Hand-over after the visit to the contract laboratory

**What they need.** A bench-top sample preparation workstation: one six-axis collaborative arm among its stations, on one deck. It must weigh, uncap, dose, heat, sonicate, filter and spin samples through a night shift. Two analysts now do this by hand.

**Numbers**
- We would build about 50 a year, each laid out for one customer. It is a premium product: uptime matters more than price.
- Bench space 1,900 × 1,250 mm; 250 kg at most, without our cabinet.
- Arm payload 5 kg, tooling included; joints to 180°/s.
- On board: at least 12 jars, 20 conical tubes, 80 sample tubes and five reagents, all served by the arm.
- Six conical tubes spun at once at 2,500 g or more; 24 test tubes sonicated at once.
- Weighing to 0.1 mg.

**Given sizes (diameter × height, mm)**
- Jars 41 × 66, caps 44 across
- 50 mL conical tubes 30 × 115, caps 37 across
- Sample tubes 22 × 62
- Test tubes 13 × 120
- Vials 14 × 32
- Vial inserts 6 × 31
- Tip racks to ANSI/SLAS 1
- Arm's tool face to ISO 9409-1-50-4-M6, for their own later tools

**Site**
- There is no compressed air. Our cabinet under the bench supplies 48 V, 24 V and 230 V, and holds the station drives.
- Analysts load racks beside the running arm, and spills are wiped up daily.
- After a stop or power cut, nothing held may fall and the centrifuge must stay shut. It has to pass EN 61010-2-020.

**Who makes it.** We have the usual machine builder's shop for sheet metal, welding, machining, printing and electronics, with foundries, moulders, toolmakers, forges, coaters and catalogue suppliers within reach.

**Design reasoning**

### 1. What the night shift asks of the arm
The vessels run from 6 mm inserts to 44 mm jar caps, and full racks must move too. The worst arm load is 5 kg at full stretch. At 0.90 m it puts 5 × 9.81 × 0.90 = 44 N m on the shoulder. The arm's own weight adds an estimated 83, so 127 N m must be held. With the tool turned outward and the load centred 70 mm beyond the flange, the lever is 0.99 m and the total about 132 N m.

### 2. One arm in the middle, on an aluminium deck
Upper arm 427, forearm 357 and wrist 116 mm add up to 900 mm, which suits a 1,680 × 1,120 mm deck with the arm near its middle. At the rear edge the arm would leave more room in front, but jars in the far front corner would then be 1.2 m away.

A 75 mm riser puts the shoulder 222 mm above the deck, between the low racks and the 391 mm high centrifuge. The 10 mm deck weighs 51 kg in aluminium. In steel it would weigh 148 kg and take the cell past 250 kg.

### 3. Six joints from two cartridges
Each joint has a frameless motor, a 100:1 strain wave reducer with crossed-roller bearing, a spring-applied brake and two encoders. At 3,000 rpm the output turns at 180°/s. Gear efficiency is taken as 70%.

- **J1:** carries no weight in torque. With about 13 kg m² at full stretch, the motor's rotor included (estimate), 140 N m reaches full speed in about 0.3 s. Its bearing takes about 140 N m of tilt, against 258 N m allowed.
- **J2:** 132 N m needed, 140 lasting and 204 peak from the reducer. The motor needs 140 / (100 × 0.7) = 2.0 N m and gives 2.4. The brake holds 2 × 100 = 200 N m.
- **J3:** about 57 N m needed, from the same cartridge.
- **J4 to J6:** J4 is the worst. It needs about 11 N m with the load centred at the flange's face, and just under 14 with it 70 mm beyond; 14 lasting and 36 peak are there. The motor needs 0.20 N m and gives 0.25; the brake holds 30.
- **Structure:** twelve radial M4 screws join each large casting. At 204 N m each carries 204 / 0.054 / 12 = 315 N in torsion, and at most twice that in bending. The upper arm's waist, 95 mm with a 4.5 mm wall, sees 7 MPa.

### 4. Six tools, one in the hand
A turret with every tool loses: the bought grippers and pipette alone weigh 4.4 kg of the 5. The arm therefore changes among six parked tools.

- Two rotary capping tools grip 12 to 47 mm between them.
- Two vial tools grip 3.2 to 28 mm.
- One tool carries racks, and one is the pipette.

Without air, the changer locks by a gear motor on a self-locking screw, at 400 N. Acting 27 mm from the axis, that resists 10.8 N m before the faces part; the offset pipette and a full rack ask about 1 each.

A fixed clamp holds vessels against the capping torque. Its 140 N on four rubber pads in 30° vees gives about 1.8 N m on a 22 mm tube, at a friction of 0.5.

### 5. Spinning tubes that an arm can reach
A swing-out rotor loses: six 115 mm tubes lying flat need over 300 mm of diameter. The fixed-angle rotor is 228 mm across, and its 30° wells let the arm draw each tube straight through the hatch. At 99.5 mm tip radius and 5,000 rpm it gives 1.118×10⁻⁵ × 9.95 × 5,000² = 2,780 g. At 1.4 N m it runs up in about 17 s.

Motor and rotor stand on three rubber mounts, and a 5 mm steel guard ring surrounds the rotor. An imbalance switch limits the speed.

### 6. Racks that find their places
A rack has 0.8 mm play and a 1.5 mm chamfer round its foot, so it drops in from 0.4 + 1.5 = 1.9 mm off. Shelves have three tiers at 98 mm, enough for 62 mm tubes below; the tall tubes stand on top.

The bath takes two racks of 15 tubes over four 60 W transducers. It stands on rubber mounts, with a stop block 1 mm in front of its base.

### 7. Wires inside, locks that need no power
The 48 V bus runs through the hollow joints, with bores of 18 and 8 mm, tied so that twist never reaches a plug. Grippers lock themselves. Springs bolt hatch and lid, and the coils are fed only at standstill.

### Making 50 a year
- **Housings, elbow, links:** sand-cast A356, 4 to 4.5 mm walls, machined seats. The numbers do not pay for a die.
- **Riser, flanges, cans, shafts, tool plates:** turned, with features kept round one axis.
- **Stands, docks, fingers:** milled aluminium. Racks are milled acetal.
- **Centrifuge and bath sheet:** laser-cut, bent and welded; steel powder-coated, bath and hatch door in stainless 304.
- **Caps, hatch collar, bins:** printed PA12, free of tooling.
- **Bands:** moulded silicone.
- **Bought:** reducers, motors, brakes, bearings, encoders, grippers, pipette, rotor, spindle motor, locks, weighing module, heater, ultrasonic parts, safety scanners, safety controller.

### Assembly and service
1. Build each joint cartridge on the bench and lower it into its housing.
2. Dowel the riser to the deck and the foot to the riser, then add joints and links outward, threading and plugging the bus.
3. Fit the tool end, then gaskets, caps and bands.
4. Build centrifuge and bath aside and screw them down from below. The centrifuge's front panel goes on last, once its sockets are wired.
5. Add docks, stations and racks, then teach positions.
6. Fix the safety scanners to the bench's frame, measure the arm's stopping time and set their fields.

A joint's seal and reducer come out without heat. The lid swings up 75° for wiping.

### Check against the brief
What filtering, weighing, spills and working beside people still call for is not yet in the model that follows, and all four hold up its release. So do the sums of mass and payload, and the tests still to be done: the centrifuge to EN 61010-2-020, the contact forces under working beside people, and the uncapping of conical tubes.
- **Bench space:** met, 1,680 × 1,120 mm.
- **Mass:** not sure yet: 220 kg by estimate and 231 with a full bath, of 250. Other liquids, scanners and draught shield come on top, so it has to be summed part by part before release.
- **Payload and speed:** speed met by calculation for one heavily loaded joint at a time: the 48 V breaker passes 15 A for two seconds, 720 W, and J2 alone takes 132 × 3.14 / 0.7 = 590 W. The 5 kg is not yet shown: centred 70 mm beyond the flange, it leaves J2 6% and J4 almost nothing, on estimated arm weights. Farther out, the wrist's lasting torque falls short. Both joints must be recalculated with weighed parts, and J4 needs a larger reducer if the buyer's tools reach farther. The cell's own tools are lighter but longer, and belong in that sum.
- **Stock:** met, with 15 jars, 24 conical tubes in racks, 108 sample tubes and six reagents in reach. The farthest jar needs the tool to lean 2.5°, and two further bottles are spares the pipette cannot enter.
- **Spin:** met, six tubes at 2,780 g at their tips, with the motor at its top speed.
- **Sonication:** met, 30 tubes. The 300 W mat needs 11.0 × 4.19 / 0.3 = 154 s per kelvin for a full tank, so the controller starts the mat early: at least 51 minutes ahead for 20 K.
- **Filtering:** missed as it stands. The stand clamps a 1 L flask, but filter and suction are still to be chosen. A thick-walled suction flask must take its place, with a filter funnel on top and an electric vacuum pump in the cabinet; the arm's reach over the funnel has to be worked out.
- **Weighing:** missed as it stands. The module resolves 0.1 mg, but it has no draught shield and shares the deck with the rotor. The controller lets it weigh only while rotor, bath and arm stand still, which costs cycle time. A shield with a driven door has to be worked out, to fit between tip bin and heater and let the arm's tools in; only then can 0.1 mg be tested.
- **Given vessels and faces:** sizes met. Uncapping conical tubes is to be tested, since the clamp's pads reach only about 5 mm of straight wall above the cone. On a 13 mm tube the clamp holds only about 1 N m, so the controller limits capping torque to 0.7 N m there.
- **No air:** met, all drives are electric.
- **Stop or power cut:** met by brakes (J2 200 N m against 132, J4 30 against 14), self-locking jaws and spring bolts.
- **EN 61010-2-020:** to be tested, with a rotor burst of about 6 kJ inside the guard ring.
- **Working beside people:** contact forces to be tested. Joint travel is limited by software only. With a capping tool turned outward, the fingertips are 250 mm beyond the flange and 1.16 m from the shoulder, and one joint alone can drive them at 3.14 × 1.16 = 3.6 m/s. So two safety scanners come with the cell, to be fixed low on opposite corners of the bench's frame, where they watch all four sides. They slow the arm while anyone is near, to a speed that those tests allow, and stop it if it carries a dispensing needle, whose 2 mm tip can pierce skin even at low speed; both cost cycle time. Their fields are set from the arm's measured stopping time. A safety controller in the cabinet compares the two encoders of each joint, and cuts the drives when the two disagree, when their readings stop coming, or when speed or joint travel passes its limit. Scanners and safety controller are not in the model yet.
- **Dosing and heating:** the 1,000 µL pipette serves six reagents, and the heater 50 inserts. The buyer has still to name volumes and temperatures, and any larger vessels to be heated or weighed; the balance's cup takes only 13 mm tubes.
- **Spills:** open. The deck has no rim, and three 35 mm cable bushes with 2 mm lips lead down toward the cabinet. The deck needs a raised rim, and sealed glands in these three holes and in the bare 16 mm one under the weighing module.
- **Uptime:** not shown. Cycle time and the life of reducers and bus wires have to be worked out for a night's samples.
- **Price:** not costed.

design.py (build123d, millimetres) builds the pieces and their assembly, and ends with product, the parts list, where each made piece names the folder of its shop programs. Part 1 of 5:

FILE: design.py
"""Sample preparation workstation: a six-axis collaborative arm among its stations, on one deck."""
import functools
import math
from collections import defaultdict
from types import SimpleNamespace as Sizes

from build123d import *


# ---- Arm: axes and pose
SHOULDER_HEIGHT, UPPER_ARM, FOREARM, WRIST_OFFSET, WRIST_RISE, FLANGE_REACH = 147, 427, 357, 141, 116, 105
ELBOW_BEND, ELBOW_RANGE, JOINT_RANGE, JOINT_SPEED, RATIO, PAYLOAD = 24, 160, 360, 180, 100, 5
ARM_AT = (-11, -12)
LEAD_IN, SLIP, SPIGOT_PLAY, BOND = 0.5, 0.04, 0.08, 0.05  # chamfer; play of a pilot, a spigot and a bonded seat, on the diameter
TIGHT, PIN_TIGHT, STRETCH = 0.04, 0.03, 0.02  # interference of a pressed unit and of a dowel; the share by which a band is stretched
EDGE_BREAK, OPENING_GIRTH = 0.3, 100  # cut edges are broken by this much; in sheet also round windows and vents of over this girth
CLEAR = {2.5: 2.7, 3: 3.4, 4: 4.5, 5: 5.5, 6: 6.6, 8: 9}
PITCH = {2: 0.4, 2.5: 0.45, 3: 0.5, 4: 0.7, 5: 0.8, 6: 1, 8: 1.25}
CAP_HEAD = {2.5: 4.5, 3: 5.5, 4: 7, 5: 8.5, 6: 10, 8: 13}  # ISO 4762
CAP_KEY = {2.5: 2, 3: 2.5, 4: 3, 5: 4, 6: 5, 8: 6}
LOW_KEY = {3: 2, 4: 2.5, 5: 3, 6: 4, 8: 5}  # ISO 10642 and ISO 7380
COUNTERBORE = {2.5: 5, 3: 6, 4: 8, 5: 10, 6: 11, 8: 15}
SUNK_HEAD, SMALL_HEAD, CLOSE_FIT = 2.24, 7.5, 0.2  # ISO 10642 head, in diameters; the DIN 965 M4 head that hides under a narrow band, and its hole's play
CLOCK_PIN, BASE_PIN, PIN_PLAY = Sizes(d=3, length=8, hole=6), Sizes(d=6, length=16, hole=11), 0.02  # dowels that clock the arm's parts and place its foot
PIN_POSITION = 0.02  # the zone for an output flange's dowel hole, on the diameter
SET_SCREW, RING_SCREW_ANGLE = Sizes(m=2, length=4, key=0.9), 210  # in the encoder rings
# An encoder ring's master track: its pole pairs, its reader's pole width, and whether it lies outside the nonius track
TRACKS = {"Large": ((64, 1.28, True), (32, 1.5, True)), "Small": ((32, 1.28, False), (16, 1.28, False))}  # motor ring, output ring
TRACK_GAP = 3.6  # between a reader's two rows of sensors
BOARD_T, CAP_WALL, DISC_T, STANDOFF_AF = 1.6, 2.5, 1.2, 5.5
GASKET_T, SEAM_GAP = 2, 1.35  # the caps' foam, free and squeezed
POST_ANGLES, MOTOR_LEAD_ANGLE, BRAKE_LEAD_ANGLE = (60, 180, 300), 140, 270
BRIDGE, TIE_POST = Sizes(x=-3.2, z=13), Sizes(foot=(8, 12, 2), bar=2.5, z=8)
GROMMET = Sizes(hole=16, flange=22, lip=2.5, bore=5.6)
CLINCH_HOLE, STUD = 5.4, (4, 12)  # M4 clinch nuts and earth studs
BUS_VOLTS, BUS_NETS, FUSED_INLET = 48, ("+48V", "GND", "CAN_H", "CAN_L"), "+48V_IN"

# A joint's frame: origin where barrel and branch cross, z toward the output, x along the branch.
LARGE = Sizes(
    name="Large", barrel=128, end=124, wall=4.5, mouth=69, branch=74, gap=10, blend=67,
    seam_z=-46, seam_angle=21, cap_end=-85, cap_flat=104, disc=86, band=126,
    rim=119, spigot=108, spigot_bore=94, spigot_length=10, radial_m=4, radial_n=12, radial_at=5, radial_length=12,
    seat=37, seat_t=13, recess=116, seal=(106, 117, 5), flange_floor=7,
    unit=25, unit_d=115, unit_t=9, unit_pcd=102, unit_n=12, unit_m=4, unit_screw=25, body=90, depth=27.5,
    out_z=21, out_d=76, out_pcd=57, out_screw=12, hollow=29, quill=35, in_z=-33.5, in_d=42, in_pcd=35.5, in_m=3, in_n=6,
    in_screw=16, shaft_back=-24, shaft_head=55, can=94, can_flange=4, can_back=-37,
    stator=85, stack=23, stack_z=-21.5, coil=5.5, stator_bore=63, stator_rim=2.2, rotor_bore=51, lead_r=36.5, lead_hole=8,
    bearing=("6805", 25, 37, 7), shoulder=28, shaft_bore=22, tube=(20, 18), tube_bearing=("6704", 20, 27, 4),
    brake=(64, 15), brake_pcd=55, brake_m=3, brake_screw=16, brake_torque=2, rings=(55, 33),
    post_r=37, post=25, top_post=15, board=98, board_hole=20, board_flat=44, notch_r=42.5,
    tube_plug=(43.5, 226), branch_plug=(33.5, -20), motor_plug=(4, 35), brake_plug=(19, -41), stay=(1, -5, 10), stay_tie=6,
    motor="2.4 N m, 0.13 N m/A, 3000 rpm", poles=16, rated=140, peak=204, grams=(1428, 420, 200, 464, 191, 270, 35))
SMALL = Sizes(
    name="Small", barrel=88, end=85, wall=4, mouth=59, branch=48, gap=9, blend=52,
    seam_z=-34, seam_angle=30, cap_end=-79, cap_flat=74, disc=60, band=87,
    rim=80, spigot=69, spigot_bore=59, spigot_length=9, radial_m=3, radial_n=8, radial_at=4.5, radial_length=10,
    seat=31, seat_t=10, recess=75, seal=(68, 76, 4), flange_floor=6,
    unit=14, unit_d=74, unit_t=7, unit_pcd=64, unit_n=8, unit_m=3, unit_screw=16, body=54, depth=26,
    out_z=19, out_d=45, out_pcd=34, out_screw=10, hollow=14, quill=18, in_z=-32.5, in_d=27, in_pcd=21.5, in_m=2.5, in_n=4,
    in_screw=20, shaft_back=-17.5, shaft_head=31, can=58, can_flange=3, can_back=-27,
    stator=50, stack=8, stack_z=-14, coil=4, stator_bore=35, stator_rim=1.6, rotor_bore=26, lead_r=21, lead_hole=5,
    bearing=("6802", 15, 24, 5), shoulder=16.6, shaft_bore=11, tube=(10, 8), tube_bearing=("6700", 10, 15, 4),
    brake=(37, 11), brake_pcd=30, brake_m=2.5, brake_screw=12, brake_torque=0.3, rings=(36, 22),
    post_r=22, post=20, top_post=20, board=68, board_hole=9.5, board_flat=30, notch_r=30.5,
    tube_plug=(22, 220), branch_plug=(21, 0), motor_plug=(-9, 25), brake_plug=(-9.5, -26.5), stay=(5, 3.7, 10),
    motor="0.25 N m, 0.12 N m/A, 3300 rpm", poles=20, rated=14, peak=36, grams=(483, 142, 74, 85, 33, 60, 15))
for J in (LARGE, SMALL):
    J.face = J.seat + J.out_z  # the reducer's output face
    J.next = J.mouth + J.gap  # the shoulder of the next casting
    J.ledge = J.seat - J.can_flange  # where the cartridge sits in the housing
    J.brake_end = J.can_back - J.brake[1]
    J.shaft_end = J.brake_end - 4
    J.board_z = J.can_back - J.post
    J.ring_face = J.board_z + 1.5
    J.floor = J.face + J.flange_floor
    J.in_end = J.seat + J.in_z
    J.in_heads = J.in_end + 4 - J.in_screw
    J.hub = J.bearing[1] - 0.2  # the brake's hub and the motor's encoder ring slide on here, and are driven by a flat
    J.hub_flat = J.hub / 2 - 0.3
    J.flat_end = J.can_back - 1.5
    J.bearing_z = J.can_back + 0.2
    J.post_end = J.board_z - BOARD_T - J.top_post
    J.seal_z = J.face + 0.5
    J.ring_back, J.hub_end = J.shaft_end - 0.4, J.brake_end - 0.6  # the rear faces of the output's ring and of the brake's hub
    J.tube_stock, J.ring_seat = J.tube[0] + 2, J.tube[0] - 0.6
    J.tube_bearing_z = J.shaft_back + 3
JOINT_SIZES = {"Large": LARGE, "Small": SMALL}
LONG_CAP_END, NARROW_BAND, NARROW_BAND_T = -93, 7.6, 0.5
UPPER_LINK = Sizes(joint=LARGE, length=UPPER_ARM - 2 * LARGE.branch, waist=95, screw="Small-head")
ELBOW = Sizes(barrel=124, end=-58, flat=92, branch=66, blend=47, shoulder=LARGE.branch + WRIST_RISE - WRIST_OFFSET)
FORE_LINK = Sizes(joint=SMALL, length=FOREARM - ELBOW.branch - SMALL.branch, waist=71, screw="Countersunk")
RISER = Sizes(d=158, bore=110, h=75)
FOOT = Sizes(d=158, h=SHOULDER_HEIGHT - LARGE.next, flange=12, skirt=22, neck=56, room=104, pcd=132, scallop=24, socket_z=28, socket_x=66)
SOCKET_BLOCK = Sizes(size=36, t=20, screws=26, thread=20, ring=(22, 1.5), ring_seat=(25, 1.2))

# ---- Tool end, along the sixth axis. The flange is ISO 9409-1-50-4-M6.
TOOL_FLANGE = Sizes(d=82, h=FLANGE_REACH - SMALL.next, pcd=50, pilot=31.5, dowel=6, floor=11, socket_z=20, groove=(81, 5), board=54, board_flat=15, board_pcd=44, post=10)
ADAPTER = Sizes(d=68, t=18, flat=31, neck=(60, 3))
GUARD = (14, 22, 34)
CHANGER = Sizes(d=60, t=24, nose=29, nose_length=13, collar=(33, 5), ball=6, balls=6, pcd=46, flat=27, screw_angles=(70, 110, 250, 290))
WIRE_WAY = Sizes(x=-21, d=6)
TOOL_NETS = {"socket": ("RS485_A", "RS485_B", "DI_2", "DI_1", "+24V", "DO_2", "DO_1", "GND"), "module": ("+24V_TOOL", "GND", "RS485_A", "RS485_B"),
             "lock": ("+24V", "GND", "LOCK", "LOCKED")}
TOOL_PLUGS = {"bus": (22, 0), "socket": (-10, -4), "module": (1, 12.5), "lock": (-9, -17)}  # on the tool board
SOCKET_PEG = Sizes(d=3, offset=(4.32, 1.5))  # Micro-Fit 3.0: the socket's peg, from its first pin
TOOL_PLATE_T, RACE = 20, Sizes(d=36, h=8, lip=2)
PORTS = Sizes(d=4.2, depth=3, master=(70, 110, 140, 220, 250, 290), plate=(70, 110, 200, 250, 290))  # pilot holes for air ports that this cell leaves unused
MODULE = Sizes(size=(20, 32, 27), plug=(14, 7), stub=(8, 14), screws=18)

# ---- Deck and stations. Heights count from the deck's top.
DECK = Sizes(w=1680, d=1120, t=10)
BENCH_BOLTS = Sizes(pitch=(222, 101), at=(2, -20))  # the deck lies on an open bench frame, through which the stations' screws are reached from below
BUSH = Sizes(hole=40, flange=45, lip=2, bore=35)  # lines a hole that plugs pass
LEAD_HOLES = ((0, 125), (715, -130), (-20, 515))  # for the cabinet's leads to arm, centrifuge and bath
CLEAT = Sizes(at=(723, -204), size=(96, 28, 6), screws=76)
POST_D, PLATE_T, SIDE_T = 12, 8, 12
ENTRY, SEAT = 1, 2  # the chamfer that leads into a nest, a dock or a rack's groove; the depth of the seats for caps and tip racks
# A rack arrives up to 1.2 off its place. The fingers ease their grip above the nest, and the rack's chamfered foot finds it from 1.9 off.
RACK = Sizes(w=94, d=127, r=4, play=0.8, nest=3, lead=1.5, groove=(2, 11), lip=4)  # groove: depth and height; low racks are gripped by a lip instead
FALCON_RACK = Sizes(h=70, count=(2, 3), pitch=(44, 41), hole=31, depth=68, grooves=(22, 44))
SLIM_RACK = Sizes(h=70, count=(5, 3), pitch=(18, 42), hole=14, depth=62, grooves=(22, 44), water=(82, 34, 48))
CAP_RACK = Sizes(h=25, count=(4, 6), pitch=(22, 20), hole=17, depth=8, grooves=())  # the slim tubes' caps, 16 x 14, stand 6 proud for the fingers
SAMPLE_RACK = Sizes(h=18, count=(3, 4), pitch=(30, 30), hole=23, depth=14, grooves=())
VIAL_RACK = Sizes(h=22, count=(4, 6), pitch=(22, 20), hole=15, depth=14, grooves=())
LID_TRAY = Sizes(h=11, count=(4, 6), pitch=(22, 20), hole=17, depth=4, grooves=())
FALCON, SLIM_TUBE, SAMPLE_TUBE, VIAL, JAR = (30, 115), (13, 120), (22, 62), (14, 32), (41, 66)  # diameter, length
FALCON_CAP, JAR_CAP, FALCON_CONE = (37, 14), (44, 24), (6, 15)  # the standard 50 mL conical tube's tip and the height of its cone
STEPPED_CAP = (32, 19, 9)  # on the cap nest: the diameter of its top, its height and that of its skirt
BOTTLE = Sizes(d=56, h=104, shoulder=66, neck=26)

BAY, TIERS, TIER_PITCH = 130.5, 3, 98
RAIL = Sizes(t=10, h=20, past=8.75, screws=19)
BAR = Sizes(w=50, d=128, ledge=15, r=10, hole_pitch=46)
SHELF_D, SHELF_H = BAR.d + 2 * RAIL.t, (TIERS - 1) * TIER_PITCH + RAIL.h
SHELF = Sizes(at=(-261, -460), turn=0, bays=5)
VIAL_STAND = Sizes(at=(-717, 54), turn=90, bays=2)
SIDE_SCREWS = 90
# The far corner's jar is drawn from its well with the tool leaning 2.5 degrees toward the arm, which the well's play allows.
JAR_TRAY = Sizes(at=(-720, -376), size=(174, 262, 30), count=(3, 5), pitch=(54, 50), hole=42, depth=21)
# The pipette draws from the front six bottles; the two beside the centrifuge are spares.
BOTTLE_TRAY = Sizes(at=(733, -364), size=(137, 272, 40), count=(2, 4), pitch=(65, 65), hole=57, depth=32)
TABLE = Sizes(at=(453, -461), w=392, d=140, h=127, posts=(374, 120), pitch=128)
NEEDLE_STAND = Sizes(at=(176, -434), w=141, d=176, h=127, pitch=(20.5, 15), hole=6.5)
NEEDLE, NOZZLE = Sizes(d=2, length=45, hub=6.3, collar=8, neck=4, head=(6, 4), h=20), (18, 100)
RINSE_PORTS, RINSE_BARB = {"feed": 86, "drain": 62}, 20  # below the plate, and their length from the axis; at the rear
RINSE = Sizes(well=3.5, tube=5, weir=4, cup=9, bore=3, flange=(30, 24, 8))
CAP_NEST = Sizes(at=(171, -211), w=124, d=102, h=92, posts=(108, 86), pitch=(63, 46))
CAPPER = Sizes(at=(300, -222), pedestal=(70, 50, 62), body=(86, 60, 28), jaw=(26, 44, 14), slider=(17, 30, 6), set_back=4, stroke=13, overtravel=6, vee=30, pad=(11, 14, 2))
FALCON_NEST_AT = (578, -254)
NEST_PLATE = (126, 136, 6)
LEFT_BIN = Sizes(at=(-352, 78), size=(150, 120, 100))
RIGHT_BIN = Sizes(at=(214, -38), size=(156, 136, 60))
BIN_WALL, BIN_RIM, BIN_R = 1.5, 6, 16
TIP_STAND = Sizes(at=(-356, -76), w=172, step=90, heights=(18, 68))
TIP_RACK = Sizes(size=(127.76, 85.48, 26), pitch=9, hole=7.5, play=0.5, window=(112, 74))  # ANSI/SLAS 1 footprint
BALANCE = Sizes(at=(-340, 219), size=(226, 134, 72), pan_x=-34, feet=(180, 90), well=(36, 24))
HEATER = Sizes(at=(-335, 424), size=(258, 168, 158), h=93, block=(96, 134, 40), pitch=110, legs=240, leg=(18, 150), post=16)
FILTER = Sizes(at=(-792, -196), d=95, h=230, head=(94, 40), arm=40, back=48, jaw=(26, 40, 20))
FLASK = Sizes(at=(-698, -170), d=132, h=228, neck=32)
TOGGLE = Sizes(pivot=34, swing=60, t=10)

DOCK_DISC = (86, 8)
FORK = Sizes(size=96, t=10, posts=80, h=218, key=34)
SIDE_FORK = Sizes(w=82, d=64, t=10, gap=32, post_x=42, screws=40, key=26)  # key: from the tool's axis to the pin that lets it in one way round only
TALL_DOCK, LOW_DOCK, DOCK_PLAY = 177, 148, 0.4
SADDLE = Sizes(base=(76, 60, 12), screws=44, post=10, gap=29, lip=6)
TEACH_POST = Sizes(at=(-511, 330), size=(14, 32, 166), screws=18, pin=(8, 40))
ROTARY_GRIPPER = Sizes(name="Rotary gripper", size=(58, 58, 135), head=14, travel=(0, 15), newtons=100)  # travel: of each jaw, from where it is parked
PARALLEL_GRIPPER = Sizes(name="Rack gripper", size=(62, 44, 128), head=0, travel=(-8.5, 3.5), newtons=140)
SLIM_GRIPPER = Sizes(name="Vial gripper", size=(44, 44, 80), head=0, travel=(-1.5, 11.5), newtons=15)
GRIPPER_JAW, JAW_TONGUE, HEAD_JOURNAL, UNIT_PLAY = (16, 24, 8), (7, 5), (30, 10), 0.1
FINGER = Sizes(base=6, h=45, hollow=18, flutes=3, pitch=2.5, flute=1.2, corner=1.5, root=1)
# A blade's thickness and width, and how far its face lies inside the jaw's middle
VIAL_FINGER = Sizes(name="Finger", blade=(4.5, 8), face=9.5)  # grips 3.2 to 28: inserts, needles, vials and tubes
LARGE_CAP_FINGER = Sizes(name="Large cap finger", blade=(6, 12), face=10.5)  # grips 18 to 47: the caps of sample tubes, 50 mL tubes and jars
SMALL_CAP_FINGER = Sizes(name="Small cap finger", blade=(7, 10), face=13.5)  # grips 12 to 41: the caps of vials and slim tubes, up to those of 50 mL tubes
RACK_FINGER = Sizes(reach=134, span=116, t=10, knee=29, slot=5, cutter=12)
ROTARY_TOOLS = (((-589, 382), 90), ((414, -228), 0))  # place, and the way that the pin module points
SLIM_TOOLS = (((-706, 259), 90), ((411, -338), 0))
RACK_TOOL_AT, PIPETTE_TOOL_AT = (-547, 282), (-716, 425)
PIPETTE = Sizes(at=(-66, -60), carrier=8, bracket=(24, 34, 200), low=-62, body=(50, 56, 150), nozzle=(26, 130), collar=36, pin=(6, 20))

CENTRIFUGE = Sizes(at=(556.5, 176.5), w=517, d=687, skirt=25, foot=30, base=5, top=330, seal=7, foam=10, h=391, sheet=1.5, bend=2, post=25, screw_z=278, feet=(440, 600))
HATCH = Sizes(y=-86, w=222, d=200, r=48, door=(260, 216, 3), door_z=1.5, stroke=210, guide=(16, 440, 8))
SERVICE_COVER = Sizes(x=2, z=122, size=(228, 150, 12), window=(178, 100), wall=3, hook=(8, 80), slide=20, bar=(12, 110, 8.5))
RECESS = Sizes(x=190, z=208, size=(66, 78, 18), spare=(-8, 27), spare_d=12)
POWER_SOCKET = Sizes(at=(-14, -9), shell=(14, 22), flange=(18, 40), screws=32)  # neither socket takes the other's plug
CONTROL_SOCKET = Sizes(at=(14, -9), nose=(7.9, 24.7, 6), slant=10, body=(10.7, 27.2, 4), cups=(7, 22, 12), flange=(12.5, 39.2, 1), screws=33.3)  # D-sub, shell size A
JACK_POST = Sizes(across=5, h=6, stud=8, thread=2.845, pitch=0.635, deep=4.5)  # UNC 4-40, for the D-sub plug's screws
SPIN = Sizes(y=-72, ring=330, ring_t=5, plate=(380, 336), plate_z=200, plate_t=5, plate_posts=410, hole=76,
             motor_z=170, motor=(130, 112), motor_pcd=110, nose=60, shaft=20, key=(6, 25), rpm=5000)
# Motor and rotor, 14 kg, stand on three rubber mounts level with their centre of mass. They sway at 630 rpm and rock at about 1000,
# a fifth of the working speed. The imbalance switch opens at 1 g: 7 grams between tubes at full speed, or a missing tube at 1600 rpm.
MOUNT = Sizes(d=25, h=20, stud=18, pcd=180, plate=210, post=20, tapped=24)
IMBALANCE, BOOT = Sizes(at=(0, -85), size=(44, 20, 12), screws=32), Sizes(flange=96, t=1.5, h=18, squeeze=0.2, band=(5, 0.6))
GUARD_LOCK = Sizes(x=113, edge=11, size=(22, 60, 40), nose=9, bolt=8, lift=6.5, stroke=5.5, screws=(-25, -43))
HINGE = Sizes(back=12, swing=75, leaf=(26, 110, 6.5), case=(32, 28, 150), knuckle=7, screws=80, leaf_screws=(-55, -98))
LID_SEAL = Sizes(d=326, w=10, wall=1.5)
LID_LOCK = Sizes(size=(80, 40, 66), top=326, tongue_x=8, slot=(5, 32, 42), bolt=(30, 14, 12), bolt_z=-20, stroke=7.5, screws=(-26, -60))
TONGUE = Sizes(w=26, t=3, head=(36, 8), window=16, bar=9, play=0.8)
ROTOR = Sizes(z=216, d=228, skirt=34, rim=154, h=102, hub=(46, 76), wells=6, tilt=30, mouth=(52, 92), hole=30.5, depth=95)  # 2800 g at the tubes' tips
HATCH_DRIVE = Sizes(x=170, rail=(30, 330, 24), carriage=(26, 40, 10))
BATH = Sizes(at=(102, 330), w=356, d=252, foot=10, h=391, r=14, sheet=1, plate=2, tank=(330, 226, 150), tray_z=314, racks=129, racks_at=(7, 24), feet=(326, 180))
TRAY = Sizes(t=1.5, play=0.6, legs=290, tongue=196, nest=(250, 146, 3))
GUTTER, BATH_PROBE, BATH_SOCKET = Sizes(length=326, w=24, h=14, under_valve=34), (28, 14), Sizes(thread=12, flange=18, nut=(18, 6))
BATH_FOOT, BATH_LUG = Sizes(d=25, h=15, stud=18), (24, 204, 5)
TRANSDUCER, GENERATOR, HEATING_MAT = (48, 52), (160, 110, 50), Sizes(y=-65, size=(280, 60, 1.5), pocket=(40, 24, 9))
INLET = Sizes(flange=(31, 51.5, 3), cut=(27.5, 47.5), behind=24, tab=8, tabs={"L": (-7, 14), "N": (7, 14), "PE": (0, -12)})  # IEC 60320 C14
DRAIN, VALVE = Sizes(at=(120, 90), d=18, drop=19, reach=38), Sizes(thread=13.157, pitch=1.337, deep=9, bore=8, length=42, ball=11.2, h=27)  # G1/4
BATH_STOP = Sizes(x=6, w=66, t=14, h=22, screws=26, plate=(66, 5), heads=(50, 13))


# ================================================================ Sketches and features that many pieces share
UP = (Align.CENTER, Align.CENTER, Align.MIN)
DOWN = (Align.CENTER, Align.CENTER, Align.MAX)
ALONG_X = Plane(origin=(0, 0, 0), x_dir=(0, 0, 1), z_dir=(0, 1, 0))  # (radius, x) of a piece turned about X


def polar(radius, angle):
    return radius * math.cos(math.radians(angle)), radius * math.sin(math.radians(angle))


def circle_of(pcd, count, start=0.0):
    return [polar(pcd / 2, start + k * 360 / count) for k in range(count)]


def grid(nx, ny, px, py, at=(0, 0)):
    return [(at[0] + (i - (nx - 1) / 2) * px, at[1] + (k - (ny - 1) / 2) * py) for k in range(ny) for i in range(nx)]


def facing(at, out, across=None):
    """A place on a face, with z pointing out of it."""
    return Plane(origin=at, x_dir=across, z_dir=out).location


def on_top(points, z):
    return [Pos(x, y, z) for x, y in points]


def underneath(points, z):
    return [Pos(x, y, z) * Rot(180, 0, 0) for x, y in points]


def radial(d, z, count, start=None):
    """Places round a cylinder, half a step off the x axis unless a start is given."""
    return [facing((x, y, z), (x, y, 0), (0, 0, 1)) for x, y in circle_of(d, count, 180 / count if start is None else start)]


def round_side(d, z, angles):
    return [radial(d, z, 1, angle)[0] for angle in angles]


def outline(points, plane=Plane.XY, radius=0):
    with BuildSketch(plane) as sketch:
        with BuildLine():
            Polyline(*points, close=True)
        make_face()
        if radius:
            fillet(sketch.vertices(), radius)
    return sketch.sketch


def half_section(rows, plane=Plane.XZ):
    """The section of a turned piece, from rows of (diameter, z) or (diameter, z, chamfer)."""
    corners, points = [Vector(row[0] / 2, row[1]) for row in rows], []
    for k, (row, corner) in enumerate(zip(rows, corners)):
        beside = (corners[k - 1], corners[(k + 1) % len(rows)])
        points += [corner + (other - corner).normalized() * row[2] for other in beside] if len(row) > 2 else [corner]
    return outline([(p.X, p.Y) for p in points], plane)


def ring_section(outer, inner, z0, z1):
    return half_section([(inner, z0), (outer, z0), (outer, z1), (inner, z1)])


def rounded(width, depth, radius, z=0, at=((0, 0),)):
    with BuildSketch(Plane.XY.offset(z)) as sketch:
        with Locations(*at):
            RectangleRounded(width, depth, radius) if radius else Rectangle(width, depth)
    return sketch.sketch


def drill(places, d, depth):
    with Locations(*places):
        Cylinder(d / 2, depth, align=DOWN, mode=Mode.SUBTRACT)


def counterbore(places, m, depth, sunk=None):
    drill(places, CLEAR[m], depth)
    drill(places, COUNTERBORE[m], sunk or m + 0.5)


def countersink(places, m, depth, kind="Countersunk"):
    head, hole = (SMALL_HEAD, m + CLOSE_FIT) if kind == "Small-head" else (SUNK_HEAD * m, CLEAR[m])
    with Locations(*(place * Pos(0, 0, 0.05) for place in places)):
        Cone(m / 2, head / 2 + 0.05, (head - m) / 2 + 0.05, align=DOWN, mode=Mode.SUBTRACT)
    drill([place * Pos(0, 0, -0.3) for place in places], hole, depth - 0.3)


def ream(places, tight, pin=CLOCK_PIN, depth=None):
    """A dowel is pressed into one piece, and slides into the other."""
    drill(places, pin.d - PIN_TIGHT if tight else pin.d + PIN_PLAY, depth or pin.hole)


def cut_edges(sheet, t):
    """The edges round the outline, the windows and the vents of a sheet of that thickness, on both its sides."""
    cut = [face for face in sheet.faces() if 2 * face.area < t * face.outer_wire().length]
    rim = {edge for face in cut for edge in face.edges()}
    loops = [wire for face in sheet.faces() if face not in cut for wire in face.wires() if wire == face.outer_wire() or wire.length > OPENING_GIRTH]
    return [edge for wire in loops for edge in wire.edges() if edge in rim]


# ================================================================ The arm's skin
def barrel_radius(j, z):
    return j.barrel / 2 - (j.barrel - j.end) / 2 * (z / j.mouth) ** 2


def barrel_section(j, end, wall=0):
    """A joint's barrel: gently crowned, with a round shoulder at the cap's end."""
    turn = end + 16
    top, low = (j.end / 2 - wall, j.mouth), (barrel_radius(j, turn) - wall, turn)
    slope = (j.barrel - j.end) / j.mouth
    with BuildSketch(Plane.XZ.rotated((0, 0, 180))) as sketch:
        with BuildLine():
            Bezier(top, (top[0] + slope * (j.mouth - turn) / 2, (j.mouth + turn) / 2), low)
            Bezier(low, (low[0] - 0.7, end + 4 + wall), (low[0] - 1, end + wall), (j.cap_flat / 2 - wall, end + wall))
            Polyline((j.cap_flat / 2 - wall, end + wall), (0, end + wall), (0, j.mouth), top)
        make_face()
    return sketch.sketch


def saddle(radius_at, d, length, spread, flare):
    """A branch along x that flows out of a barrel: lofted from its round end to a saddle just under the barrel's skin."""
    def rib(angle):
        z, y = polar(d / 2, angle)
        foot_y, foot_z = y * (1 + 2 * flare / d), 0.3 * spread * z / (d / 2) + 0.7 * spread * math.sin(math.pi * z / d)
        return (Vector(length, y, z), Vector(math.sqrt(radius_at(z) ** 2 - y * y), y, z),
                Vector(math.sqrt((radius_at(foot_z) - 0.8) ** 2 - foot_y ** 2), foot_y, foot_z))

    def hoop(points):
        return Wire([Edge.make_spline(points, periodic=True, parameters=list(range(len(points) + 1)))])

    ribs = [rib(angle) for angle in range(0, 360, 10)]
    hoops = [hoop([a * (1 - t) ** 2 + b * 2 * t * (1 - t) + c * t * t for a, b, c in ribs]) for t in (0, 0.2, 0.4, 0.6, 0.8, 1)]
    root = hoop([Vector(0, 0.8 * c.Y, 0.8 * c.Z) for _, _, c in ribs])
    faces = [*Shell.make_loft(hoops).faces(), *Shell.make_loft([hoops[-1], root], ruled=True).faces(), Face(hoops[0]), Face(root)]
    return Solid(Shell(faces)).fix()


def seam(j, offset=0):
    """The slanted plane between housing and cap; z points into the housing."""
    return Plane(Pos(0, 0, j.seam_z) * Rot(0, j.seam_angle, 0)).offset(offset)


def branch_end(length):
    return facing((length, 0, 0), (1, 0, 0), (0, 0, 1))


def spigot_rows(j, shoulder, root):
    tip = shoulder + j.spigot_length
    return [(j.spigot_bore, root), (j.spigot - SPIGOT_PLAY, root), (j.spigot - SPIGOT_PLAY, tip, LEAD_IN), (j.spigot_bore, tip)]


def clock_place(j):
    """The dowel in a spigot's shoulder."""
    return Pos((j.spigot + j.rim) / 4, 0)


def tap_spigot(j, shoulder):
    drill([shoulder * place for place in radial(j.spigot, j.radial_at, j.radial_n)], j.radial_m, (j.spigot - j.spigot_bore) / 2 + 1)
    ream([shoulder * clock_place(j)], True)


@functools.cache
def housing_skin(size):
    j = JOINT_SIZES[size]
    with BuildPart() as skin:
        revolve(barrel_section(j, LONG_CAP_END), Axis.Z)
        add(saddle(lambda z: barrel_radius(j, z), j.end, j.branch, j.blend, 0.3))
    return skin.part


@functools.cache
def housing_room(size, stock=0):
    """The cored room: behind the seat, and along the branch round the sleeve that holds the reducer."""
    j = JOINT_SIZES[size]
    inner, neck, back = j.end - 2 * j.wall, j.branch - j.wall - 2, j.ledge - j.seat_t
    with BuildPart() as room:
        revolve(half_section([(0, 0), (inner - 1, 0), (inner - 1, neck - 12), (j.spigot_bore, neck), (j.spigot_bore, j.branch + 50), (0, j.branch + 50)], ALONG_X), Axis.X)
        revolve(half_section([(0, back), (j.recess + 2 * j.wall, back, 4), (j.recess + 2 * j.wall, j.mouth), (0, j.mouth)]), Axis.Z, mode=Mode.SUBTRACT)
        revolve(half_section([(0, back), (inner + 3, back, 3), (inner + 3, -20), (inner - 2, -j.mouth), (inner - 2, j.cap_end - 20), (0, j.cap_end - 20)]), Axis.Z)
        seal_seat = [] if stock else [(j.recess, j.seal_z), (j.seal[1], j.seal_z), (j.seal[1], j.mouth - LEAD_IN), (j.seal[1] + 4 * LEAD_IN, j.mouth + LEAD_IN)]
        revolve(half_section([(0, back - 1), (j.can - 2 * stock, back - 1), (j.can - 2 * stock, j.ledge + stock, LEAD_IN), (j.recess - 2 * stock, j.ledge + stock),
                              *seal_seat, (j.recess - 2 * stock, j.mouth + 35), (0, j.mouth + 35)]), Axis.Z)
    return room.part


def make_housing(j):
    skin, room = housing_skin(j.name), housing_room(j.name)
    with BuildPart() as housing:
        add(skin)
        split(bisect_by=seam(j), keep=Keep.TOP)
        revolve(half_section(spigot_rows(j, j.branch, j.branch - 1), ALONG_X), Axis.X)
        add(room, mode=Mode.SUBTRACT)
        drill(on_top(unit_screws(j), j.ledge), j.unit_m, j.seat_t + 1)
        ream([Pos(j.unit_pcd / 2, 0, j.ledge)], True)
        tap_spigot(j, branch_end(j.branch))
    return housing.part


def unit_screws(j):
    return circle_of(j.unit_pcd, j.unit_n, 180 / j.unit_n)


def posts(j):
    return [polar(j.post_r, angle) for angle in POST_ANGLES]


def make_cap(j, end):
    lip = j.end - 2 * j.wall - 4
    with BuildPart() as tongue:  # a splash lip behind the gasket; the three screws place the cap
        revolve(ring_section(lip, lip - 3, end + 4, 0), Axis.Z)
        split(bisect_by=seam(j, 2), keep=Keep.BOTTOM)
        split(bisect_by=seam(j, -3), keep=Keep.TOP)
    with BuildPart() as room:
        revolve(barrel_section(j, end, CAP_WALL), Axis.Z)
        split(bisect_by=seam(j, -4), keep=Keep.BOTTOM)
        revolve(ring_section(lip - 3, 0, end + 6, 0), Axis.Z)
    with BuildPart() as cap:
        revolve(barrel_section(j, end), Axis.Z)
        split(bisect_by=seam(j, -SEAM_GAP), keep=Keep.BOTTOM)
        add(room.part, mode=Mode.SUBTRACT)
        add(tongue.part)
        revolve(ring_section(j.disc + 4, 0, end + 1, end + CAP_WALL + 0.7), Axis.Z)
        with Locations(*on_top(posts(j), end + 1)):
            Cylinder(4.75, j.post_end - end - 1, align=UP)
        drill(underneath([(0, 0)], end), j.disc, DISC_T)
        drill(underneath(posts(j), end), 6.5, j.post_end - end - 2.5)
        drill(underneath(posts(j), end), CLEAR[3], j.post_end - end)
    return cap.part


def make_cap_disc(j):
    """Hides the cap's screws; the notch takes a blade to lift it."""
    with BuildPart() as disc:
        Cylinder(j.disc / 2 - 0.5, DISC_T, align=UP)
        with Locations((j.disc / 2 - 0.5, 0, 0)):
            Box(5, 8, DISC_T, align=UP, mode=Mode.SUBTRACT)
    return disc.part


def make_cap_gasket(j):
    stretch = 1 / math.cos(math.radians(j.seam_angle))
    outer, inner = j.end / 2 - 0.8, j.end / 2 - j.wall - 0.5
    with BuildPart() as gasket:
        with BuildSketch():
            Ellipse(outer * stretch, outer + 0.8)
            Ellipse(inner * stretch, inner, mode=Mode.SUBTRACT)
        extrude(amount=GASKET_T)
    return gasket.part


def make_band(outer, inner, width):
    with BuildPart() as band:
        revolve(ring_section(outer, inner, 0, width), Axis.Z)
    return band.part


def waist_section(link, wall=0, land=9):
    """A waisted link, or the room in it, about z from its middle."""
    end, waist, half = link.joint.end / 2 - wall, link.waist / 2 - wall, link.length / 2
    with BuildSketch(Plane.XZ) as sketch:
        with BuildLine():
            Spline((end, land - half), (waist + 0.32 * (end - waist), -half / 2), (waist, 0), (waist + 0.32 * (end - waist), half / 2), (end, half - land))
            Polyline((end, half - land), (end, half), (0, half), (0, -half), (end, -half), (end, land - half))
        make_face()
    return sketch.sketch


def link_room(link):
    """The cored room: an even wall that thickens toward the sockets."""
    with BuildPart() as room:
        revolve(waist_section(link, link.joint.wall), Axis.Z)
        Cylinder(link.joint.spigot / 2 - 2.5, link.length + 2, mode=Mode.INTERSECT)
    return room.part


def link_screws(link, way):
    j = link.joint
    return radial(j.end - 2 * NARROW_BAND_T, way * (link.length / 2 - j.radial_at), j.radial_n)


def make_link(link):
    j, half, room = link.joint, link.length / 2, link_room(link)
    floor, groove = half - j.spigot_length - 1, half - j.radial_at
    with BuildPart() as tube:
        revolve(waist_section(link), Axis.Z)
        add(room, mode=Mode.SUBTRACT)
        for way in (-1, 1):
            socket = [(0, floor), (j.spigot, floor), (j.spigot, half - LEAD_IN), (j.spigot + 2 * LEAD_IN, half), (0, half)]
            revolve(half_section([(d, way * z) for d, z in socket]), Axis.Z, mode=Mode.SUBTRACT)
            revolve(ring_section(j.end + 2, j.end - 2 * NARROW_BAND_T, way * groove - NARROW_BAND / 2, way * groove + NARROW_BAND / 2), Axis.Z, mode=Mode.SUBTRACT)
            countersink(link_screws(link, way), j.radial_m, 9, link.screw)  # an M4 at 3.9 kN presses its 30 mm2 seat with 130 MPa
            ream([facing((0, 0, way * half), (0, 0, way), (1, 0, 0)) * clock_place(j)], False)
    return tube.part


def elbow_section(wall=0, top=ELBOW.shoulder):
    r, end = ELBOW.barrel / 2 - wall, ELBOW.end + wall
    with BuildSketch(Plane.XZ.rotated((0, 0, 180))) as sketch:
        with BuildLine():
            Polyline((ELBOW.flat / 2, end), (0, end), (0, top), (r, top), (r, end + r - ELBOW.flat / 2))
            RadiusArc((r, end + r - ELBOW.flat / 2), (ELBOW.flat / 2, end), r - ELBOW.flat / 2)
        make_face()
    return sketch.sketch


@functools.cache
def elbow_skin():
    with BuildPart() as skin:
        revolve(elbow_section(), Axis.Z)
        add(saddle(lambda z: ELBOW.barrel / 2, SMALL.end, ELBOW.branch, ELBOW.blend, 10))
    return skin.part


@functools.cache
def elbow_room():
    with BuildPart() as room:
        revolve(elbow_section(LARGE.wall, ELBOW.shoulder - 6), Axis.Z)
        fillet(room.edges().filter_by(GeomType.CIRCLE).sort_by(Axis.Z)[-1], 4)
        Cylinder(LARGE.spigot_bore / 2, ELBOW.shoulder + 50, align=UP)
        revolve(half_section([(0, 0), (SMALL.end - 4, 0), (SMALL.end - 4, ELBOW.branch - 20), (SMALL.spigot_bore, ELBOW.branch - 5),
                              (SMALL.spigot_bore, ELBOW.branch + 45), (0, ELBOW.branch + 45)], ALONG_X), Axis.X)
    return room.part


def make_elbow():
    skin, room = elbow_skin(), elbow_room()
    with BuildPart() as elbow:
        add(skin)
        revolve(half_section(spigot_rows(LARGE, ELBOW.shoulder, ELBOW.shoulder - 1)), Axis.Z)
        revolve(half_section(spigot_rows(SMALL, ELBOW.branch, ELBOW.branch - 1), ALONG_X), Axis.X)
        add(room, mode=Mode.SUBTRACT)
        tap_spigot(LARGE, Pos(0, 0, ELBOW.shoulder))
        tap_spigot(SMALL, branch_end(ELBOW.branch))
    return elbow.part


# ================================================================ Inside the joints: made pieces
def output_screws(j):
    return on_top(circle_of(j.out_pcd, j.unit_n), j.floor)


def flange_screws(j):
    return radial(j.rim, j.next - j.radial_at, j.radial_n)


def output_pin(j):
    return polar(j.out_pcd / 2, 180 / j.unit_n)


def make_output_flange(j):
    """A cup on the reducer's output. The lip seal runs on its land; the next casting's spigot sits in it."""
    lip, land, step, socket = j.face - 0.7, j.seal_z + j.seal[2] + 0.5, j.mouth + 0.5, j.next - j.spigot_length - 0.5
    with BuildPart() as flange:
        revolve(half_section([
            (j.tube[0] + BOND, j.face + 1.5), (j.quill + 3, j.face + 1.5), (j.quill + 3, j.face), (j.out_d + SLIP, j.face), (j.out_d + SLIP, lip),
            (j.seal[0], lip, 1), (j.seal[0], land), (j.recess - 1, land), (j.recess - 1, step), (j.rim, step), (j.rim, j.next),
            (j.spigot, j.next, LEAD_IN), (j.spigot, socket), (j.spigot_bore, socket), (j.spigot_bore, j.floor), (j.tube[0] + BOND, j.floor, LEAD_IN)]), Axis.Z)
        drill(output_screws(j), CLEAR[j.unit_m], j.flange_floor)
        countersink(flange_screws(j), j.radial_m, 7)
        ream([Pos(*output_pin(j), j.floor)], True, depth=j.flange_floor)
        ream([Pos(0, 0, j.next) * Rot(0, 0, 180) * clock_place(j)], False)
    return flange.part


def make_motor_can(j):
    _, _, outer, width = j.bearing
    step, wall, coils = j.seat - j.depth - 1, j.can_back + width + 1, j.stator - 2 * j.stator_rim + 1
    with BuildPart() as can:
        revolve(half_section([
            (outer + SLIP, j.can_back, LEAD_IN), (j.can - SLIP, j.can_back, 1), (j.can - SLIP, j.ledge), (j.unit_d, j.ledge, LEAD_IN), (j.unit_d, j.seat),
            (j.body + SLIP, j.seat, LEAD_IN), (j.body + SLIP, step), (j.stator + BOND, step, LEAD_IN), (j.stator + BOND, j.stack_z),
            (coils, j.stack_z), (coils, wall), (outer + SLIP, wall)]), Axis.Z)
        drill(on_top(unit_screws(j), j.seat), CLEAR[j.unit_m], j.can_flange)
        drill([Pos(j.unit_pcd / 2, 0, j.seat)], CLOCK_PIN.d + CLOSE_FIT, j.can_flange)
        drill(underneath(posts(j), j.can_back), 3, width + 1)
        drill(underneath(circle_of(j.brake_pcd, 3), j.can_back), j.brake_m, width + 1)
        drill(underneath([polar(j.lead_r, MOTOR_LEAD_ANGLE)], j.can_back), j.lead_hole, width + 1)
    return can.part


def make_rotor_shaft(j):
    journal, rotor, seat = j.bearing_z + j.bearing[3], j.stack_z + j.stack + 2, j.tube_bearing[2]
    with BuildPart() as shaft:
        revolve(half_section([
            (j.shaft_bore, j.shaft_end), (j.hub, j.shaft_end, 0.3), (j.hub, j.can_back - 0.5), (j.bearing[1] + 0.01, j.can_back), (j.bearing[1] + 0.01, journal),
            (j.shoulder, journal), (j.shoulder, j.shaft_back), (j.rotor_bore - SLIP, j.shaft_back, 0.3), (j.rotor_bore - SLIP, rotor), (j.shaft_head, rotor),
            (j.shaft_head, j.in_end + 4), (j.in_d + SLIP, j.in_end + 4, LEAD_IN), (j.in_d + SLIP, j.in_end), (seat + SLIP / 2, j.in_end, 0.3),
            (seat + SLIP / 2, j.tube_bearing_z), (seat - 1.4, j.tube_bearing_z), (seat - 1.4, j.tube_bearing_z - 1), (j.shaft_bore, j.tube_bearing_z - 1)]), Axis.Z)
        with Locations((j.hub_flat + 1, 0, j.shaft_end)):
            Box(2, j.hub, j.flat_end - j.shaft_end, align=UP, mode=Mode.SUBTRACT)
        holes = underneath(circle_of(j.in_pcd, j.in_n), j.shaft_back)
        drill(holes, CLEAR[j.in_m], j.in_end - j.shaft_back)
        if j.in_heads > j.shaft_back:
            drill(holes, COUNTERBORE[j.in_m], j.in_heads - j.shaft_back)
    return shaft.part


def tube_ends(j):
    """The turned seats, each from its end of the tube: for the output flange, and for encoder ring and bearing."""
    seat, shoulder = j.tube[0] - 0.01, j.tube_bearing_z + j.tube_bearing[3] + 1
    return ([(seat - 0.6, j.floor + 4), (seat, j.floor + 3.7), (seat, j.face + 1.5), (j.tube_stock, j.face + 1.5)],
            [(j.ring_seat - 0.6, j.ring_face), (j.ring_seat, j.ring_face + 0.3), (j.ring_seat, j.ring_back), (seat, j.ring_back), (seat, shoulder), (j.tube_stock, shoulder)])


def make_cable_tube(j):
    """Turns with the output, in a ball bearing inside the fast shaft: shields the wires, and carries the output encoder's ring to the board."""
    front, rear = tube_ends(j)
    with BuildPart() as tube:
        revolve(half_section([(j.tube[1], j.ring_face), *rear, *front[::-1], (j.tube[1], front[0][1])]), Axis.Z)
    return tube.part


def make_cable_anchor(j):
    """Covers the tube's edge; in the wrist, the wires are tied to its bridge."""
    with BuildPart() as anchor:
        revolve(half_section([(j.tube[0] + 0.3, 0), (j.tube[0] + 8, 0), (j.tube[0] + 8, 5.5), (j.tube[1] - 0.6, 5.5, 0.7), (j.tube[1] - 0.6, 4.1), (j.tube[0] + 0.3, 4.1)]), Axis.Z)
        if j is SMALL:
            with Locations(*on_top(grid(1, 2, 0, j.tube[0] + 2, (BRIDGE.x, 0)), 5)):
                Box(2.5, 2.5, BRIDGE.z - 3, align=UP)
            with Locations((BRIDGE.x, 0, BRIDGE.z)):
                Box(2.5, j.tube[0] + 2, 4)
    return anchor.part


def make_cable_stay(j):
    """Slides over a board pillar, whose flats key it, and is shut in by the cap. The bus is tied to its arm, so no twist reaches the plug."""
    (x, y), (*tip, z) = posts(j)[1], j.stay
    with BuildPart() as stay:
        Cylinder(4.4, j.top_post - 0.1, align=UP)
        with Locations(Pos(0, 0, z) * Rot(0, 0, math.degrees(math.atan2(y - tip[1], tip[0] - x)))):
            Box(math.dist((x, y), tip), 2.5, 4, align=(Align.MIN, Align.CENTER, Align.CENTER))
        extrude(key_socket(0, STANDOFF_AF + CLOSE_FIT, 0), amount=j.top_post, mode=Mode.SUBTRACT)
    return stay.part


def make_tie_post():
    """Bonded by its foot; a cable tie goes round its bar."""
    (w, d, t), bar = TIE_POST.foot, TIE_POST.bar
    with BuildPart() as post:
        extrude(rounded(w, d, 1, at=[((bar - w) / 2, 0)]), amount=t)
        Box(bar, d - 2, TIE_POST.z + 1.5, align=UP)
        with Locations((0, 0, t)):
            Box(bar, d - 6, TIE_POST.z - 1.5 - t, align=UP, mode=Mode.SUBTRACT)
    return post.part


def make_joint_board(j):
    with BuildPart() as board:
        with BuildSketch():
            Circle(j.board / 2)
            split(bisect_by=Plane.YZ.offset(j.board_flat), keep=Keep.BOTTOM)
            Circle(j.board_hole / 2, mode=Mode.SUBTRACT)
            for angle, width in ((MOTOR_LEAD_ANGLE, j.lead_hole + 1), (BRAKE_LEAD_ANGLE, 4)):  # the leads come up through these notches
                with PolarLocations(j.notch_r + 5, 1, -angle):
                    SlotCenterToCenter(10, width, mode=Mode.SUBTRACT)
            with Locations(*posts(j)):
                Circle(1.6, mode=Mode.SUBTRACT)
        extrude(amount=BOARD_T)
    return board.part


# ================================================================ Inside the joints: bought units
def make_reducer_case(j):
    with BuildPart() as case:
        revolve(half_section([(j.quill + 0.9, -j.depth), (j.body, -j.depth, 0.8), (j.body, 0), (j.unit_d, 0), (j.unit_d, j.unit_t), (j.body, j.unit_t),
                              (j.body, j.out_z - 1, 0.8), (j.out_d + 0.2, j.out_z - 1), (j.out_d + 0.2, 2), (j.quill + 0.9, 2)]), Axis.Z)
        drill(on_top(unit_screws(j), j.unit_t), j.unit_m + 0.5, j.unit_t)
        ream(underneath([(j.unit_pcd / 2, 0)], 0), False)
    return case.part


def make_reducer_output(j):
    with BuildPart() as output:
        revolve(half_section([(j.quill + 0.9, 2.1), (j.out_d, 2.1, 0.5), (j.out_d, j.out_z, 0.3), (j.quill + 0.9, j.out_z)]), Axis.Z)
        drill(on_top(circle_of(j.out_pcd, j.unit_n), j.out_z), j.unit_m, 1.5 * j.unit_m)
        ream([Pos(*output_pin(j), j.out_z)], False)
    return output.part


def make_wave_generator(j):
    with BuildPart() as shaft:
        revolve(half_section([(j.hollow, j.in_z), (j.in_d, j.in_z, 0.5), (j.in_d, -j.depth - 0.4), (j.quill, -j.depth - 0.4), (j.quill, j.out_z + 1, 0.5), (j.hollow, j.out_z + 1)]), Axis.Z)
        drill(underneath(circle_of(j.in_pcd, j.in_n), j.in_z), j.in_m, 4.5)
    return shaft.part


def make_stator(j):
    outer, inner, top = j.stator - 2 * j.stator_rim, j.stator_bore + 2.6, j.stack + j.coil
    with BuildPart() as stator:
        revolve(half_section([(inner, -j.coil, 1), (outer, -j.coil, 1), (outer, 0), (j.stator, 0, 0.4), (j.stator, j.stack), (outer, j.stack), (outer, top, 1),
                              (inner, top, 1), (inner, j.stack), (j.stator_bore, j.stack), (j.stator_bore, 0), (inner, 0)]), Axis.Z)
        with Locations((0, 0, -j.coil), (0, 0, top)), PolarLocations((outer + inner) / 4, 18, 10):
            Box((outer - inner) / 2 + 1, 1, 1.5 * j.coil, mode=Mode.SUBTRACT)  # between the coils
    return stator.part


def make_magnet_rotor(j):
    with BuildPart() as rotor:
        revolve(half_section([(j.rotor_bore, -2), (j.stator_bore - 1.2, -2), (j.stator_bore - 1.2, j.stack + 2), (j.rotor_bore, j.stack + 2, 0.4)]), Axis.Z)
        with Locations((0, 0, j.stack / 2)), PolarLocations(j.stator_bore / 2 - 0.6, j.poles):
            Box(4, 0.5, j.stack + 4, mode=Mode.SUBTRACT)  # between the magnets
    return rotor.part


def make_bearing_ring(bearing, inner):
    _, bore, outside, width = bearing
    race = bore + 0.32 * (outside - bore)
    rows = [(bore, 0, 0.3), (race, 0), (race, width), (bore, width, 0.3)] if inner else [(race + 0.5, 0), (outside, 0, 0.3), (outside, width, 0.3), (race + 0.5, width)]
    with BuildPart() as ring:
        revolve(half_section(rows), Axis.Z)
    return ring.part


def brake_screws(j):
    return underneath(circle_of(j.brake_pcd, 3), j.can_back + 2 * j.brake_m - j.brake_screw)

def make_brake(j):
    """Coil body, armature and cover."""
    bore, room = j.bearing[2] - 4, j.brake_pcd - 2 * j.brake_m - 0.6
    with BuildPart() as brake:
        revolve(half_section([(bore, j.brake_end), (j.brake[0], j.brake_end, 0.5), (j.brake[0], j.can_back), (bore, j.can_back),
                              (bore, j.brake_end + 4.2), (room, j.brake_end + 4.2), (room, j.brake_end + 1.8), (bore, j.brake_end + 1.8)]), Axis.Z)
        counterbore(underneath(circle_of(j.brake_pcd, 3), j.brake_end), j.brake_m, j.brake[1], brake_screws(j)[0].position.Z - j.brake_end)
    return brake.part


def make_brake_disc(j):
    """Its hub lies between the end of the shaft's flat and the encoder ring."""
    with BuildPart() as disc:
        revolve(ring_section(j.bearing[2] - 5, j.hub + SLIP, j.hub_end, j.flat_end), Axis.Z)
        revolve(ring_section(j.brake_pcd - 2 * j.brake_m - 1.4, j.hub + 1, j.brake_end + 2, j.brake_end + 4), Axis.Z)
        with Locations((j.hub_flat + SLIP / 2 + 0.5, 0, j.hub_end)):
            Box(1, 7, j.flat_end - j.hub_end, align=UP)
    return disc.part


def motor_ring_screw(j, radius):
    return radial(2 * radius, (j.shaft_end + j.hub_end) / 2, 1, 0)


def output_ring_screw(j, radius):
    return radial(2 * radius, (j.ring_face + j.ring_back) / 2, 1, RING_SCREW_ANGLE)


def make_motor_encoder_ring(j):
    """Held by a set screw on the shaft's flat; a hole in its rim lets the key through to the other ring's screw."""
    outer, inner = j.rings[0], j.rings[1] + 1.5
    with BuildPart() as ring:
        revolve(half_section([(inner, j.ring_face), (outer, j.ring_face), (outer, j.hub_end), (j.hub + SLIP / 2, j.hub_end, 0.3), (j.hub + SLIP / 2, j.shaft_end), (inner, j.shaft_end)]), Axis.Z)
        drill(motor_ring_screw(j, outer / 2), SET_SCREW.m, outer / 2)
        drill(output_ring_screw(j, outer / 2), SET_SCREW.m + CLOSE_FIT, outer / 2)
    return ring.part


def make_output_encoder_ring(j):
    """Against the tube's shoulder. With its set screw slack, flange and tube draw out and uncover seal and reducer."""
    with BuildPart() as ring:
        revolve(ring_section(j.rings[1], j.ring_seat + SLIP / 2, j.ring_face, j.ring_back), Axis.Z)
        drill(output_ring_screw(j, j.rings[1] / 2), SET_SCREW.m, j.rings[1] / 2)
    return ring.part


def make_lip_seal(j):
    bore, outside, width = j.seal
    with BuildPart() as seal:
        revolve(half_section([(bore + 3, 0), (outside + SLIP, 0), (outside + SLIP, width), (outside - 2.5, width), (outside - 2.5, 1.2),
                              (bore + 4, 1.2), (bore + 1.5, width), (bore, width), (bore, width - 1)]), Axis.Z)
    return seal.part


# ================================================================ Foot
RISER_PINS, FOOT_PINS = circle_of(FOOT.pcd, 2, 45), circle_of(FOOT.pcd, 2, 90)


def make_riser():
    with BuildPart() as riser:
        revolve(half_section([(RISER.bore, 0), (RISER.d, 0, LEAD_IN), (RISER.d, RISER.h, LEAD_IN), (RISER.bore, RISER.h)]), Axis.Z)
        drill(on_top(circle_of(FOOT.pcd, 4, 45), RISER.h), 8, 24)
        drill(underneath(circle_of(FOOT.pcd, 4), 0), 8, 21)
        ream(underneath(RISER_PINS, 0) + on_top(FOOT_PINS, RISER.h), True, BASE_PIN)
    return riser.part


SOCKET_FACE = facing((FOOT.socket_x, 0, FOOT.socket_z), (1, 0, 0), (0, 1, 0))
SOCKET_SCREWS = grid(2, 2, SOCKET_BLOCK.screws, SOCKET_BLOCK.screws)


def make_foot():
    tip = FOOT.h + LARGE.spigot_length
    with BuildPart() as foot:
        revolve(half_section([(FOOT.room, 0, LEAD_IN), (FOOT.d, 0, LEAD_IN), (FOOT.d, FOOT.skirt, 4), (LARGE.end, FOOT.neck, 4), (LARGE.end, FOOT.h),
                              (LARGE.spigot - SPIGOT_PLAY, FOOT.h), (LARGE.spigot - SPIGOT_PLAY, tip, LEAD_IN), (LARGE.spigot_bore, tip), (LARGE.spigot_bore, FOOT.h - 4), (FOOT.room, FOOT.h - 9)]), Axis.Z)
        with BuildSketch(Plane.XY.offset(FOOT.flange)):
            with PolarLocations(FOOT.pcd / 2 - 7.5 + FOOT.scallop, 4, 45):
                SlotOverall(2 * FOOT.scallop, FOOT.scallop)
        extrude(amount=FOOT.h, mode=Mode.SUBTRACT)
        drill(on_top(circle_of(FOOT.pcd, 4, 45), FOOT.flange), CLEAR[8], FOOT.flange)
        ream(underneath(FOOT_PINS, 0), False, BASE_PIN)
        extrude(SOCKET_FACE * rounded(SOCKET_BLOCK.size + 0.6, SOCKET_BLOCK.size + 0.6, 5.3), amount=20, mode=Mode.SUBTRACT)
        drill([SOCKET_FACE], GROMMET.hole, 18)
        drill([SOCKET_FACE * at for at in on_top(SOCKET_SCREWS, 0)], 3, 10)
        tap_spigot(LARGE, Pos(0, 0, FOOT.h))
    return foot.part


def make_socket_block():
    with BuildPart() as block:
        extrude(rounded(SOCKET_BLOCK.size, SOCKET_BLOCK.size, 5), amount=SOCKET_BLOCK.t)
        drill([Pos(0, 0, SOCKET_BLOCK.t)], SOCKET_BLOCK.thread, SOCKET_BLOCK.t)  # M20 x 1.5
        drill([Rot(180, 0, 0)], *SOCKET_BLOCK.ring_seat)
        counterbore(on_top(SOCKET_SCREWS, SOCKET_BLOCK.t), 3, SOCKET_BLOCK.t, 6)
    return block.part


def make_arm_socket():
    with BuildPart() as socket:
        revolve(half_section([(0, -9), (20, -9), (20, 0), (23, 0), (23, 9, 1), (20, 9), (20, 12), (23, 12, 1), (23, 26, 1), (18, 26), (18, 14), (0, 14)]), Axis.Z)
        with Locations(*on_top(circle_of(9, 4, 45), 14)):
            Cylinder(1, 8, align=UP)
    return socket.part


# ================================================================ Tool end
TOOL_POSTS = [polar(TOOL_FLANGE.board_pcd / 2, angle) for angle in (90, 270)]
TOOL_SOCKET = facing((-TOOL_FLANGE.d / 2 + 1, 0, TOOL_FLANGE.socket_z), (-1, 0, 0), (0, 0, 1))
GUARD_FACE = facing((-ADAPTER.flat, 0, ADAPTER.t / 2), (-1, 0, 0), (0, 0, 1))
GUARD_SCREWS = grid(1, 2, 0, 12)
CHANGER_SCREWS = [polar(CHANGER.pcd / 2, angle) for angle in CHANGER.screw_angles]
MASTER_MODULE = facing((-CHANGER.flat, 0, CHANGER.t / 2), (-1, 0, 0), (0, 0, 1))
VENT_FACE, VENT_BORE = facing((CHANGER.d / 2 - 1, 0, CHANGER.t / 2), (1, 0, 0), (0, 0, -1)), 2.2  # the room behind the lock's cam breathes here
TOOL_MODULE = facing((CHANGER.flat, 0, TOOL_PLATE_T / 2 + 1), (1, 0, 0), (0, 0, 1))
MODULE_SCREWS = grid(1, 2, 0, MODULE.screws)
GUIDE_PINS = circle_of(CHANGER.pcd, 2, 90)
COUPLING_KEY = polar(25, 147)  # a pin on each tool plate: the master seats on it one way round only


def make_tool_flange():
    t = TOOL_FLANGE
    with BuildPart() as flange:
        revolve(half_section([(SMALL.spigot_bore, -SMALL.spigot_length), (SMALL.spigot - SPIGOT_PLAY, -SMALL.spigot_length, LEAD_IN), (SMALL.spigot - SPIGOT_PLAY, 0), (t.d, 0), (t.d, t.h, 2),
                              (t.pilot, t.h, LEAD_IN), (t.pilot, t.h - 6), (16, t.h - 6), (16, t.h - t.floor), (SMALL.spigot_bore, t.h - t.floor)]), Axis.Z)
        revolve(ring_section(t.d + 1, t.groove[0], t.socket_z - t.groove[1] / 2, t.socket_z + t.groove[1] / 2), Axis.Z, mode=Mode.SUBTRACT)
        drill(on_top(circle_of(t.pcd, 4, 45), t.h), 6, t.floor)
        drill([Pos(t.pcd / 2, 0, t.h)], t.dowel + 0.01, 7)
        drill([Pos(WIRE_WAY.x, 0, t.h)], WIRE_WAY.d + 0.5, t.floor)
        drill(underneath(TOOL_POSTS, t.h - t.floor), 3, 8.5)
        drill([TOOL_SOCKET], 8, 12)  # M8 x 0.5
        drill([TOOL_SOCKET * Pos(0, 0, 2)], 13, 2)
        drill(round_side(t.d, t.socket_z, (60, 300)), 5.5, 3)  # for a pin spanner
        tap_spigot(SMALL, Rot(0, 180, 0))
    return flange.part


def make_tool_socket():
    with BuildPart() as socket:
        revolve(half_section([(0, -7), (8, -7), (8, 0), (10, 0), (10, 4), (12, 4), (12, 12, 0.5), (7, 12), (7, 6), (0, 6)]), Axis.Z)
    return socket.part


def make_tool_board():
    with BuildPart() as board:
        with BuildSketch():
            Circle(TOOL_FLANGE.board / 2)
            split(bisect_by=Plane.YZ.offset(-TOOL_FLANGE.board_flat), keep=Keep.TOP)
            with Locations(*TOOL_POSTS):
                Circle(1.6, mode=Mode.SUBTRACT)
            with Locations((TOOL_PLUGS["module"][0] - SOCKET_PEG.offset[0], SOCKET_PEG.offset[1] - TOOL_PLUGS["module"][1])):
                Circle(SOCKET_PEG.d / 2, mode=Mode.SUBTRACT)
        extrude(amount=BOARD_T)
    return board.part


def make_adapter():
    with BuildPart() as adapter:
        revolve(half_section([(16, -4), (TOOL_FLANGE.pilot - SLIP, -4, LEAD_IN), (TOOL_FLANGE.pilot - SLIP, 0), (ADAPTER.neck[0], 0, LEAD_IN), ADAPTER.neck,
                              (ADAPTER.d, ADAPTER.neck[1], LEAD_IN), (ADAPTER.d, ADAPTER.t, LEAD_IN),
                              (CHANGER.collar[0] - 2 * SLIP, ADAPTER.t), (CHANGER.collar[0] - 2 * SLIP, ADAPTER.t + 2, LEAD_IN), (16, ADAPTER.t + 2)]), Axis.Z)
        split(bisect_by=Plane.YZ.offset(-ADAPTER.flat), keep=Keep.TOP)
        counterbore(on_top(circle_of(TOOL_FLANGE.pcd, 4, 45), ADAPTER.t), 6, ADAPTER.t, 7)
        drill(underneath([(TOOL_FLANGE.pcd / 2, 0)], 0), TOOL_FLANGE.dowel - PIN_TIGHT, 6)
        drill(on_top(CHANGER_SCREWS, ADAPTER.t), 4, 10)
        ream([Pos(CHANGER.pcd / 2, 0, ADAPTER.t)], True)
        drill([Pos(WIRE_WAY.x, 0, ADAPTER.t)], WIRE_WAY.d + 0.5, ADAPTER.t)
        drill([GUARD_FACE * at for at in on_top(GUARD_SCREWS, 0)], 3, 7.5)
    return adapter.part


def make_plug_guard():
    """Stands beside the pin module, and takes a knock before its plug does."""
    with BuildPart() as guard:
        extrude(rounded(GUARD[0], GUARD[1], 2), amount=GUARD[2])
        counterbore(on_top(GUARD_SCREWS, GUARD[2]), 3, GUARD[2], 9)
        drill([facing((0, way * GUARD[1] / 2, GUARD[2] - 4), (0, way, 0)) for way in (-1, 1)], 2.2, 4)
    return guard.part


def make_changer_master():
    c = CHANGER
    with BuildPart() as master:
        revolve(half_section([(c.collar[0] - TIGHT, 0, LEAD_IN), (c.d, 0, LEAD_IN), (c.d, c.t, 1.5), (c.nose + SLIP, c.t), (c.nose + SLIP, c.collar[1] + 2), (c.collar[0] - TIGHT, c.collar[1] + 2)]), Axis.Z)
        split(bisect_by=Plane.YZ.offset(-c.flat), keep=Keep.TOP)
        counterbore(on_top(CHANGER_SCREWS, c.t), 4, c.t, 6)
        drill(on_top(GUIDE_PINS, c.t), 4 - PIN_TIGHT, 8)
        drill(underneath([(WIRE_WAY.x, 0)], 0), WIRE_WAY.d + 0.5, c.t / 2 + 4)
        drill([MASTER_MODULE], WIRE_WAY.d - 0.5, c.flat + WIRE_WAY.x)
        drill([MASTER_MODULE * at for at in on_top(MODULE_SCREWS, 0)], 3, 7.5)
        ream(underneath([(c.pcd / 2, 0)], 0), False)
        drill([Pos(-COUPLING_KEY[0], COUPLING_KEY[1], c.t)], CLEAR[CLOCK_PIN.d], CLOCK_PIN.hole)
        drill(round_side(c.d, c.t / 2, PORTS.master), PORTS.d, PORTS.depth)
        drill([VENT_FACE], 5, 8)
        drill([VENT_FACE], VENT_BORE, c.d / 2 - 1)
        drill([VENT_FACE * Pos(0, 0, 2)], 10, 2)
    return master.part
